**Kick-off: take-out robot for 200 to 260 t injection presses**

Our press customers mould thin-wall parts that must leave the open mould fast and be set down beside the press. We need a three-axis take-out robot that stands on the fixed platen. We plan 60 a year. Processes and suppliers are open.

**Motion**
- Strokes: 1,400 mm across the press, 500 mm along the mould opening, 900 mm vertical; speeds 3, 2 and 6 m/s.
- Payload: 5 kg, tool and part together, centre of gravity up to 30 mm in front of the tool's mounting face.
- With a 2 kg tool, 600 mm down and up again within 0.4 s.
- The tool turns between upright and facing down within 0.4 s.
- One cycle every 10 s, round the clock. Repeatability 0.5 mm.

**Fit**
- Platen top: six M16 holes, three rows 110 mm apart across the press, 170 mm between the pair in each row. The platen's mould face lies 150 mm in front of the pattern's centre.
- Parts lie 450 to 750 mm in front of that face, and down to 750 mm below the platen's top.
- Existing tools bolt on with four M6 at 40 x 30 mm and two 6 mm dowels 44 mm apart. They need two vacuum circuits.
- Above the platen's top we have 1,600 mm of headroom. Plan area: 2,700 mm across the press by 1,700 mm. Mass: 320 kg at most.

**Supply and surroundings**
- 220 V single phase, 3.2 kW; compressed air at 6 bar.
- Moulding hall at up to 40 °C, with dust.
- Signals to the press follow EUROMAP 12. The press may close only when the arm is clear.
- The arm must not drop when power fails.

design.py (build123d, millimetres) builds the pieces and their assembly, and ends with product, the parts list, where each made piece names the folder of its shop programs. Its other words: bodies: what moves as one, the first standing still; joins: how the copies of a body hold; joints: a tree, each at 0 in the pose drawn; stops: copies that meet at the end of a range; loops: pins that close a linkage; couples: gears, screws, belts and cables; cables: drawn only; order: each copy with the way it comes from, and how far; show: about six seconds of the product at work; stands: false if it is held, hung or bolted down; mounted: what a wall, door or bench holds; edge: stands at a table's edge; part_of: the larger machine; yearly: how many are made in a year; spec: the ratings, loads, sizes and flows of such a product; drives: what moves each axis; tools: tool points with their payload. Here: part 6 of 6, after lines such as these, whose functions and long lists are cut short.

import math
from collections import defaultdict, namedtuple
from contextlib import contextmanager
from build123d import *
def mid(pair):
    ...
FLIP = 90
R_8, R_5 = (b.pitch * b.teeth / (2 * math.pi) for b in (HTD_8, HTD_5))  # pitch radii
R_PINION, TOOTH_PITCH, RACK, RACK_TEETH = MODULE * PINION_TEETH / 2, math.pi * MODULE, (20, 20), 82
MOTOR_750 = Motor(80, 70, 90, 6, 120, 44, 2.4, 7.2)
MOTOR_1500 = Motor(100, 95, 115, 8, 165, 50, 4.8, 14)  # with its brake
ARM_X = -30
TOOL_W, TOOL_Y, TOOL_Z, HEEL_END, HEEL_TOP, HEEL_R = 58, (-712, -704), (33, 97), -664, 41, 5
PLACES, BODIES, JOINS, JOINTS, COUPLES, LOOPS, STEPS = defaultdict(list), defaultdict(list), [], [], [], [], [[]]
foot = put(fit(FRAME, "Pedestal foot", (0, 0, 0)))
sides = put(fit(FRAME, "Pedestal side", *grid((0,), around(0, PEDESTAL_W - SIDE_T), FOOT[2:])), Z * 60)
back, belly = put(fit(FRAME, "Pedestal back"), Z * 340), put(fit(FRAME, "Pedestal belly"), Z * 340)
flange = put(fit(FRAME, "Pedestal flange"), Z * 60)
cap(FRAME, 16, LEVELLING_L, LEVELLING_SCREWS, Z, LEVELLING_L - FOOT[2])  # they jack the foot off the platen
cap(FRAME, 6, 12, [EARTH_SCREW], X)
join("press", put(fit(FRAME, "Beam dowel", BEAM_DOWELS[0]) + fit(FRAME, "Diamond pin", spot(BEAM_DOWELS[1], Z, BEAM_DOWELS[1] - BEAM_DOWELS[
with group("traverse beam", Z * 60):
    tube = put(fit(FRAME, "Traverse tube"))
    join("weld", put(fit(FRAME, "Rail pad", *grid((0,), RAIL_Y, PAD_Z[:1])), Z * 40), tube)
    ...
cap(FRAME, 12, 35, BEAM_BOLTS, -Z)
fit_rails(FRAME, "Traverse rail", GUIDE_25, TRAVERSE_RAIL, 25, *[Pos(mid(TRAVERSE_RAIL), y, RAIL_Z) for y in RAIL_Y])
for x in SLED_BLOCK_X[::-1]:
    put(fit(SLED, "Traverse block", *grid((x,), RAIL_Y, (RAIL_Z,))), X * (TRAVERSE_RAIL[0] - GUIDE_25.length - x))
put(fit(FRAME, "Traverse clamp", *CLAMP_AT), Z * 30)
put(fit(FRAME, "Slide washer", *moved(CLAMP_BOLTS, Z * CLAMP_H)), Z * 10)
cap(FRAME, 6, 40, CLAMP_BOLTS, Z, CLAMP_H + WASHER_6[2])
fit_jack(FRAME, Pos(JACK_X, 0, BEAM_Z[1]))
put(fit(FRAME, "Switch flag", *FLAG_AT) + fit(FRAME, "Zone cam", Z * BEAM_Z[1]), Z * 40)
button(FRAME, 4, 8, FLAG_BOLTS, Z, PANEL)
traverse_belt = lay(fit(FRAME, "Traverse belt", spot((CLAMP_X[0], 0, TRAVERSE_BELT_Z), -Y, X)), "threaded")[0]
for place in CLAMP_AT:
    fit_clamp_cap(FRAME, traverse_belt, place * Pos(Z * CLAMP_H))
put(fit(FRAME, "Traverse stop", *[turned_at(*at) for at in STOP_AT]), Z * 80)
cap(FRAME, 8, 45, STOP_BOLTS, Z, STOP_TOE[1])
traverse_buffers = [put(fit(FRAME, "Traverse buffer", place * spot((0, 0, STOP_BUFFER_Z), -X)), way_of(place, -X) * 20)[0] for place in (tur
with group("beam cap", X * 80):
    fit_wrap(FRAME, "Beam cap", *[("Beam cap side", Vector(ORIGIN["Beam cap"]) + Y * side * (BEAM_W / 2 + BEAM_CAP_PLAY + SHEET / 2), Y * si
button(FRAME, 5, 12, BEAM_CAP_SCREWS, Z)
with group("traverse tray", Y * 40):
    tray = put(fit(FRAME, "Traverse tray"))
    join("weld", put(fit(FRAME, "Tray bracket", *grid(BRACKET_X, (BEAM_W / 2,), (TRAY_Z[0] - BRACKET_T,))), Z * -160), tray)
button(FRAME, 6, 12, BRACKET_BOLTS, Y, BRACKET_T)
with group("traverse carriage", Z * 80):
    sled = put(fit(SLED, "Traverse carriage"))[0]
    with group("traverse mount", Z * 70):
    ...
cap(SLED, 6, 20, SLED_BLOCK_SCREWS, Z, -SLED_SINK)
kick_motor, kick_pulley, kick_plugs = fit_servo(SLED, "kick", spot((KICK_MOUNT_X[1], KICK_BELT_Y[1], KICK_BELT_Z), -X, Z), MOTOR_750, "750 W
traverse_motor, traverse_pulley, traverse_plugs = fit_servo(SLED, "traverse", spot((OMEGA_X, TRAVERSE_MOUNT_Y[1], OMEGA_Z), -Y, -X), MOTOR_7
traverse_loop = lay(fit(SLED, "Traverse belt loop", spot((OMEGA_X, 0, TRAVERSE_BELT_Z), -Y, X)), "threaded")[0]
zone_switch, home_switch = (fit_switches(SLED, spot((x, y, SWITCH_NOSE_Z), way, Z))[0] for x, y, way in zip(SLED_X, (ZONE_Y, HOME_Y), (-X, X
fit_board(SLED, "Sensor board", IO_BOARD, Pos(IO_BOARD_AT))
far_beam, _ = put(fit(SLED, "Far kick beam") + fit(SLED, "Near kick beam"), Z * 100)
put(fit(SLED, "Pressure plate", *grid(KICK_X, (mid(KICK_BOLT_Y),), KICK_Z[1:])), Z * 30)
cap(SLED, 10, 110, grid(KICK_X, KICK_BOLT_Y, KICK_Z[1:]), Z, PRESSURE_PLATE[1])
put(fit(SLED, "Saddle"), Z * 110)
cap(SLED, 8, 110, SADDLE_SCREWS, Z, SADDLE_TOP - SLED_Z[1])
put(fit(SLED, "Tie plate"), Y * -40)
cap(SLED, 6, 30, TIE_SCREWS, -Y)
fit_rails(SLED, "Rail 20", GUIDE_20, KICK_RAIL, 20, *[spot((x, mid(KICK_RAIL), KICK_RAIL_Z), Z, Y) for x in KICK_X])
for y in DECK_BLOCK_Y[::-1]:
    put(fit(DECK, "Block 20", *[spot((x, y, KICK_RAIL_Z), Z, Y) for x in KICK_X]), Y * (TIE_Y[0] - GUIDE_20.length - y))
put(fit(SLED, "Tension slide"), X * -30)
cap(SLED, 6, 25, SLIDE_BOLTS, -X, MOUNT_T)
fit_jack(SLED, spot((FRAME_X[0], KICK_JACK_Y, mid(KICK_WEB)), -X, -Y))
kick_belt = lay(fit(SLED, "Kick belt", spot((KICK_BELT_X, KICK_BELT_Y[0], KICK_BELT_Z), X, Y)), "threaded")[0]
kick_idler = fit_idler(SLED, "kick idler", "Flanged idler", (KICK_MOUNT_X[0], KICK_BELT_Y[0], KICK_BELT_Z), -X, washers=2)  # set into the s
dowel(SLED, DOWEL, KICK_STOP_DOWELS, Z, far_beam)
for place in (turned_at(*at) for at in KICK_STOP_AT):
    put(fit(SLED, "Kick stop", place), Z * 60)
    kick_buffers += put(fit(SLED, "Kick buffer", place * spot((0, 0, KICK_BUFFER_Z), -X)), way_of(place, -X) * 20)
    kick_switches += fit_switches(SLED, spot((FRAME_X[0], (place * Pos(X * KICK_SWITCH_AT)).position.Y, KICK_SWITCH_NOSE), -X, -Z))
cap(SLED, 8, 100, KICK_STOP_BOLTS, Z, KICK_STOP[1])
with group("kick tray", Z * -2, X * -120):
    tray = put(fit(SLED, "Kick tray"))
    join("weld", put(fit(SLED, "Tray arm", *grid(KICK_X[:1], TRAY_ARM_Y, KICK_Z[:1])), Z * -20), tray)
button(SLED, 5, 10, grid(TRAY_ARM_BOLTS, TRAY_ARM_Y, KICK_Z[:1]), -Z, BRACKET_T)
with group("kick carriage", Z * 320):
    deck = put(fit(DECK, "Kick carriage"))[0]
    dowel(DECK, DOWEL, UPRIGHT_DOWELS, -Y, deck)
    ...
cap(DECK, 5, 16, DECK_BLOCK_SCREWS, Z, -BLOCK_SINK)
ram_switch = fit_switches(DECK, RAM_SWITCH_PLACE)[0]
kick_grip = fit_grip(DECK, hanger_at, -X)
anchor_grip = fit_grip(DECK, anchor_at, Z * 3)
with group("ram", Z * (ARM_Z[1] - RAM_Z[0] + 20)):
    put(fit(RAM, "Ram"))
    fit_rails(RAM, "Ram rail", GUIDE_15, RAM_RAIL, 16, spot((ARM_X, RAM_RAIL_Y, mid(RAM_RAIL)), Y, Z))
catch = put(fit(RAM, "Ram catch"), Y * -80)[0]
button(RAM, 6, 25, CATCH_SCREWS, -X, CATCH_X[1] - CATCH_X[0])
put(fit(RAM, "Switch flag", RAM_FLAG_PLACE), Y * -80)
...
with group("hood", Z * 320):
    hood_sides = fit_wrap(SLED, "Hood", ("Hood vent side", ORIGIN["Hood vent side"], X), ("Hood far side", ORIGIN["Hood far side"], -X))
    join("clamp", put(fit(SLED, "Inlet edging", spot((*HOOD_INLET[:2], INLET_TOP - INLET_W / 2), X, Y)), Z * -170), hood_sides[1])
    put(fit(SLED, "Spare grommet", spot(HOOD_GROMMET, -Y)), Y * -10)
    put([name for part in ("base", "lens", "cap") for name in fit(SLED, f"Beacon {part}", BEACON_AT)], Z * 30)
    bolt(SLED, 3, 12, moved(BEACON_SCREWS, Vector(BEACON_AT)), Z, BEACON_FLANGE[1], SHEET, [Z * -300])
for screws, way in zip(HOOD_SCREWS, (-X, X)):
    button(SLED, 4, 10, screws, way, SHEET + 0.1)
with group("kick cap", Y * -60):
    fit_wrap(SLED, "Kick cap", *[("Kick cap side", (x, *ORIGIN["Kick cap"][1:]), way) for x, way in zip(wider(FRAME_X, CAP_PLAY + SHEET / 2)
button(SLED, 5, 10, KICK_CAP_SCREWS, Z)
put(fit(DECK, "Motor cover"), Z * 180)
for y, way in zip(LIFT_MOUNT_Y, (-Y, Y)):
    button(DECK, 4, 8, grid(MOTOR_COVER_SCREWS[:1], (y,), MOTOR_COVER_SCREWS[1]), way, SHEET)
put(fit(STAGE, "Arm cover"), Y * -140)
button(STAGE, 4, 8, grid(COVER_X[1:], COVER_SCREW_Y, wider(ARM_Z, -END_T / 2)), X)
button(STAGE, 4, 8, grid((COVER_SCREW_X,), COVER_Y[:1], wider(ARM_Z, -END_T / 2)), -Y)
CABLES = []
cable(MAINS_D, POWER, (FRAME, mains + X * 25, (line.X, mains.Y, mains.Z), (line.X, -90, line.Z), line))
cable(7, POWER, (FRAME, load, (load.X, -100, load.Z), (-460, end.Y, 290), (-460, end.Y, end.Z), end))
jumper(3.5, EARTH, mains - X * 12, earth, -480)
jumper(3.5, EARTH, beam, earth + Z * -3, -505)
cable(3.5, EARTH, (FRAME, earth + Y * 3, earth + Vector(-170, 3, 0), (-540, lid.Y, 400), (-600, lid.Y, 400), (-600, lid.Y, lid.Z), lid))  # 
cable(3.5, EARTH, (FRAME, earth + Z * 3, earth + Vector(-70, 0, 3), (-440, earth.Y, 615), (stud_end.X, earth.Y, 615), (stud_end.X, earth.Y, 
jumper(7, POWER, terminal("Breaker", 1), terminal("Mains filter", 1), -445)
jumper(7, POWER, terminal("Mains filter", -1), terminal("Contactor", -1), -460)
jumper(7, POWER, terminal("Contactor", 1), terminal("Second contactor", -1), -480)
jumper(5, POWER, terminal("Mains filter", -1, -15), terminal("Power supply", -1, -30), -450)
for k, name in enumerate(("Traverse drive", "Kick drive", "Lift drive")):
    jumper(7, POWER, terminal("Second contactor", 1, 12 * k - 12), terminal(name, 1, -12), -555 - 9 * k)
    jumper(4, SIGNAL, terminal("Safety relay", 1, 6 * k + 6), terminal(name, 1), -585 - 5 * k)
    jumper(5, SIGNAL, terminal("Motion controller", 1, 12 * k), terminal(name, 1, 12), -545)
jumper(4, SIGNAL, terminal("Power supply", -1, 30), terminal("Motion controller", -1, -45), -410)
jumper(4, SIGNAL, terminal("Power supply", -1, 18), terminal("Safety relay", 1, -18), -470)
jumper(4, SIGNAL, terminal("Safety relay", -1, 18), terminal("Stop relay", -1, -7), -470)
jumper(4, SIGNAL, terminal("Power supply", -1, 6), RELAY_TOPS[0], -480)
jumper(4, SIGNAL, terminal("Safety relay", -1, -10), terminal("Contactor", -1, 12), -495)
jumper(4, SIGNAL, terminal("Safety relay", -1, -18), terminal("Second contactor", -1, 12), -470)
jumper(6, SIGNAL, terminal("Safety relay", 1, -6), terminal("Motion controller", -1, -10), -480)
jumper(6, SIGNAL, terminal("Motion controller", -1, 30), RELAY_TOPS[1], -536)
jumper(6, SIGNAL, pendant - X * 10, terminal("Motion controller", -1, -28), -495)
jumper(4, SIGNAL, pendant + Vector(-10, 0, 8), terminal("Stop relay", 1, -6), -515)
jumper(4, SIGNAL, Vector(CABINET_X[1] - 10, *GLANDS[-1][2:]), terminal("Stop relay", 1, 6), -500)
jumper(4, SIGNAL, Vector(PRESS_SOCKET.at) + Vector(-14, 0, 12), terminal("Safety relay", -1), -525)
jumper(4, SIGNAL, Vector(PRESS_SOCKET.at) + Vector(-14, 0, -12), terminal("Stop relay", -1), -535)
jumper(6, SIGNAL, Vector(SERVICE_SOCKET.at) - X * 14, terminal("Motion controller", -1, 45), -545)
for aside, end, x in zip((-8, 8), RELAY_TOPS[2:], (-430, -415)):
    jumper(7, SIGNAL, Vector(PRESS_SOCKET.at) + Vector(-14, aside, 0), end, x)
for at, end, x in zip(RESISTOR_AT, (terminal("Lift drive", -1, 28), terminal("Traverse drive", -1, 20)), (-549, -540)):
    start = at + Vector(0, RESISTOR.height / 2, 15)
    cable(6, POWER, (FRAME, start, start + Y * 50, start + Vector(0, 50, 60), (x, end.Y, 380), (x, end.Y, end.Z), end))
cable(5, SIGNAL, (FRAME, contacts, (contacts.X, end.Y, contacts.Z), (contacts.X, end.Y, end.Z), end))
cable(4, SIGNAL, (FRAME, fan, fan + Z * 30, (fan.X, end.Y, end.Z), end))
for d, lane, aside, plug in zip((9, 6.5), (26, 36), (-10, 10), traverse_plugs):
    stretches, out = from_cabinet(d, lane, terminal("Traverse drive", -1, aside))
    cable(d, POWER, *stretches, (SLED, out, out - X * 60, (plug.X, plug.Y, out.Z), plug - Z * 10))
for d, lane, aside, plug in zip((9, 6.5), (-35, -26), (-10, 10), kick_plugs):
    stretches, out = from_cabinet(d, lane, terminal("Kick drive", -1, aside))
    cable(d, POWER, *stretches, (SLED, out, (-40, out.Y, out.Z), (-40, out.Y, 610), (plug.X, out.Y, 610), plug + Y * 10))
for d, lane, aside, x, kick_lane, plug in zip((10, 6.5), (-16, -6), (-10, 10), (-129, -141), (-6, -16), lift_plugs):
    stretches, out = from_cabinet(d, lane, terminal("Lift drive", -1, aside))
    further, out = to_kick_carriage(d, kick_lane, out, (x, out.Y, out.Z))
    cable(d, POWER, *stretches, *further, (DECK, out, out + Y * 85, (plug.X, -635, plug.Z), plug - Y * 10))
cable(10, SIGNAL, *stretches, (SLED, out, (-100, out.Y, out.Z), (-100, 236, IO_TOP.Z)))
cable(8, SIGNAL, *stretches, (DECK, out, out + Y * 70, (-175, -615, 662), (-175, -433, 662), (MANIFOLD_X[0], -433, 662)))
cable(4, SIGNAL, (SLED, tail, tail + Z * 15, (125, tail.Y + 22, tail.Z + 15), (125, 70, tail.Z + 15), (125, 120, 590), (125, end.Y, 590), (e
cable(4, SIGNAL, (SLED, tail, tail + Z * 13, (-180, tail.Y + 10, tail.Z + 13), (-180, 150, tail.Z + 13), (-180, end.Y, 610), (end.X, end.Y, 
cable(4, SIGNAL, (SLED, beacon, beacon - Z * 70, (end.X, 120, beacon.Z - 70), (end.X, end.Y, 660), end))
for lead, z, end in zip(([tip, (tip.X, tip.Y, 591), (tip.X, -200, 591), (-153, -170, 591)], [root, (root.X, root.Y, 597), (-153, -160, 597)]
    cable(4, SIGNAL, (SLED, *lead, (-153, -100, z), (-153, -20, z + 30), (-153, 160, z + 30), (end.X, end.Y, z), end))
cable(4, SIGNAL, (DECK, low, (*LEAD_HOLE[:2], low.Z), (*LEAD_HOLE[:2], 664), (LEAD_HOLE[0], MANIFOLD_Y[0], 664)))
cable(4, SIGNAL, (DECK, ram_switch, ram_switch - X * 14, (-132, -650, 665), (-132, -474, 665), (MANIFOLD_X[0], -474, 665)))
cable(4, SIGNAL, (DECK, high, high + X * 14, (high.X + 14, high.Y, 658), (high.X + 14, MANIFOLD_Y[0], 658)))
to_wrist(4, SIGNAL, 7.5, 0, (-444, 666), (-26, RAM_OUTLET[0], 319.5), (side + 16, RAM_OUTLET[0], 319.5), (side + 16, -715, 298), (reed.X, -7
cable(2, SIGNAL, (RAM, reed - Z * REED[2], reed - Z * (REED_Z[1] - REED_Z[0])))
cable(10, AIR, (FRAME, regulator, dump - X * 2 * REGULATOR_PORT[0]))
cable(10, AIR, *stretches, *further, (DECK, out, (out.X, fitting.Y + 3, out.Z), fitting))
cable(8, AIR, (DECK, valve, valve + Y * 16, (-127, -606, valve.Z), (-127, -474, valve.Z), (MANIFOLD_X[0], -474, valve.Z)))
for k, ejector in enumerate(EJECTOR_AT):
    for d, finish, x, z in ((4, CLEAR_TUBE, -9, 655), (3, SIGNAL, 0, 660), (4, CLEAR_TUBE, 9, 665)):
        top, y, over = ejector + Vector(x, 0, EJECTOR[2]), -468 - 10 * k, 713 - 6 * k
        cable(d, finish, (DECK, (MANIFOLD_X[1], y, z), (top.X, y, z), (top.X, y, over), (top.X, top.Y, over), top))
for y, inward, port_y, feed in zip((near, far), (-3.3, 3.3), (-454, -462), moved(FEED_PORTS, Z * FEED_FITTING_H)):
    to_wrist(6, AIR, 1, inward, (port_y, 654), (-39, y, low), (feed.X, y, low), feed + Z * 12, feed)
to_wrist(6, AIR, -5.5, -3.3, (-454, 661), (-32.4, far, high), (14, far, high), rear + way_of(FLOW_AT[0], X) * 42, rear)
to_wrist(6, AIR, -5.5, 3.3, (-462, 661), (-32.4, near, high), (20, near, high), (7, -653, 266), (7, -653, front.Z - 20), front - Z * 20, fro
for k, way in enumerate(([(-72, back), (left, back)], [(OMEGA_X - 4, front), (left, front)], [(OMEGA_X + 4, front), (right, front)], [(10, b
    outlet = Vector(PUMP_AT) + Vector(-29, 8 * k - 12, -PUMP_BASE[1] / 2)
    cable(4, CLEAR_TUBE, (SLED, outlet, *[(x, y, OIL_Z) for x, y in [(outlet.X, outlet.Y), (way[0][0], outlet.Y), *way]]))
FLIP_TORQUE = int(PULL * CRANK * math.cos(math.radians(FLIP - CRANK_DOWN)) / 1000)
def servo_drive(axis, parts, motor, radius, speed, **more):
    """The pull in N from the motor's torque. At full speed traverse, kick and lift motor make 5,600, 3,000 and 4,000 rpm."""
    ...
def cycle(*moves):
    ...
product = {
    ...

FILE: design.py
    "drives": [
        servo_drive("traverse", traverse_motor, MOTOR_750, R_8, 3000),
        servo_drive("kick", kick_motor, MOTOR_750, R_5, 2000),
        servo_drive("lift", lift_motor, MOTOR_1500, R_PINION, 3000, brake=True),
        {"joint": "flip", "by": cylinder, "rated": FLIP_TORQUE, "peak": FLIP_TORQUE, "speed": 260},
    ],
    "tools": [{"on": tool_plate[0], "at": [ARM_X, TOOL_Y[0], mid(TOOL_Z)], "payload_kg": 5}],
    # Supply rails
    #   220 V AC, 16 A: mains gland > lockable main switch > breaker C20 > filter > both contactors in series > the three amplifiers; filter > power supply; earth to its stud on the chassis, and on to door, lid and beam
    #   24 V DC, 4.5 A: power supply > controller 0.4 A, safety relays and contactor coils 0.6 A, relay board 0.25 A, fan 0.17 A, brake 0.5 A, sensor board 0.4 A
    #   24 V DC through an instant contact of the safety relay, 0.15 A: by a core of the multicore the manifold's valves, which keep their places without it
    #   5 V DC, 0.3 A: each amplifier > its encoder
    # Traverse and kick motor, 15 A peak: own amplifier, 4 x 1.5 mm2 (d 9) and an encoder cable (d 6.5), through the traverse chain
    # Lift motor, 28 A peak, and its brake: lift amplifier and its brake output, 4 x 2.5 + 2 x 0.75 mm2 (d 10) and an encoder cable, through the traverse and kick chains
    # Home, zone and kick switches, beacon: controller inputs and output > multicore (d 10) > sensor board > a lead (d 4) to each
    # Valves; pressure, vacuum, lift, ram and reed switches: sensor board > multicore (d 8) in the kick chain > manifold > a lead to each, the reed switches' through the arm chain
    # Stop button, pendant and the lock pin's bridging plug: two channels of the stop relay, whose contacts stop the press (EUROMAP 12, pins 19/27) and lie in both channels of the safety relay
    # The press's emergency stop (1/9) and its guard gate (3/11) lie in the safety relay's channels too; the contactors' mirror contacts lie in its reset loop
    # A stop is of category 1: at once the amplifiers brake at full current (the traverse in 0.22 s and 330 mm), but the lift with more than 2 kg at 30 m/s2 at the tool (0.2 s from 6 m/s), while the air stays on; 0.5 s later torque is safely off, both contactors drop and the lift's brake is on
    # Without mains each amplifier shorts its motor. The controller's travel limits keep every axis slow enough to halt before its buffer, which takes only an overrun at homing speed
    # Press: controller <> relay board <> press socket. "Mould area free" and "may close" also pass contacts that only the ram's switch or the zone switch closes
    # Fan: straight from the power supply; braking resistors: lift and traverse amplifier; the kick amplifier has its own inside
    # Air, 6 bar: regulator > dump valve > tube (d 10) through two chains > shut-off valve > manifold > flip cylinder, and two ejectors > manifold > the tool's couplers.
    "cables": CABLES,
    "order": STEPS[0],
    "show": cycle((0.8, {"lift": -450}), (0.3, {"kick": 150}), (0.4, {"kick": -120}), (0.8, {"lift": 0}), (1.4, {"traverse": 1400, "flip": FLIP}),
                  (0.5, {"lift": -200}), (0.5, {"lift": 0}), (1.3, {"traverse": 0, "kick": 0, "flip": 0})),
    "spec": {"grams": 275000, "volts": 220, "watts": 3200},
}
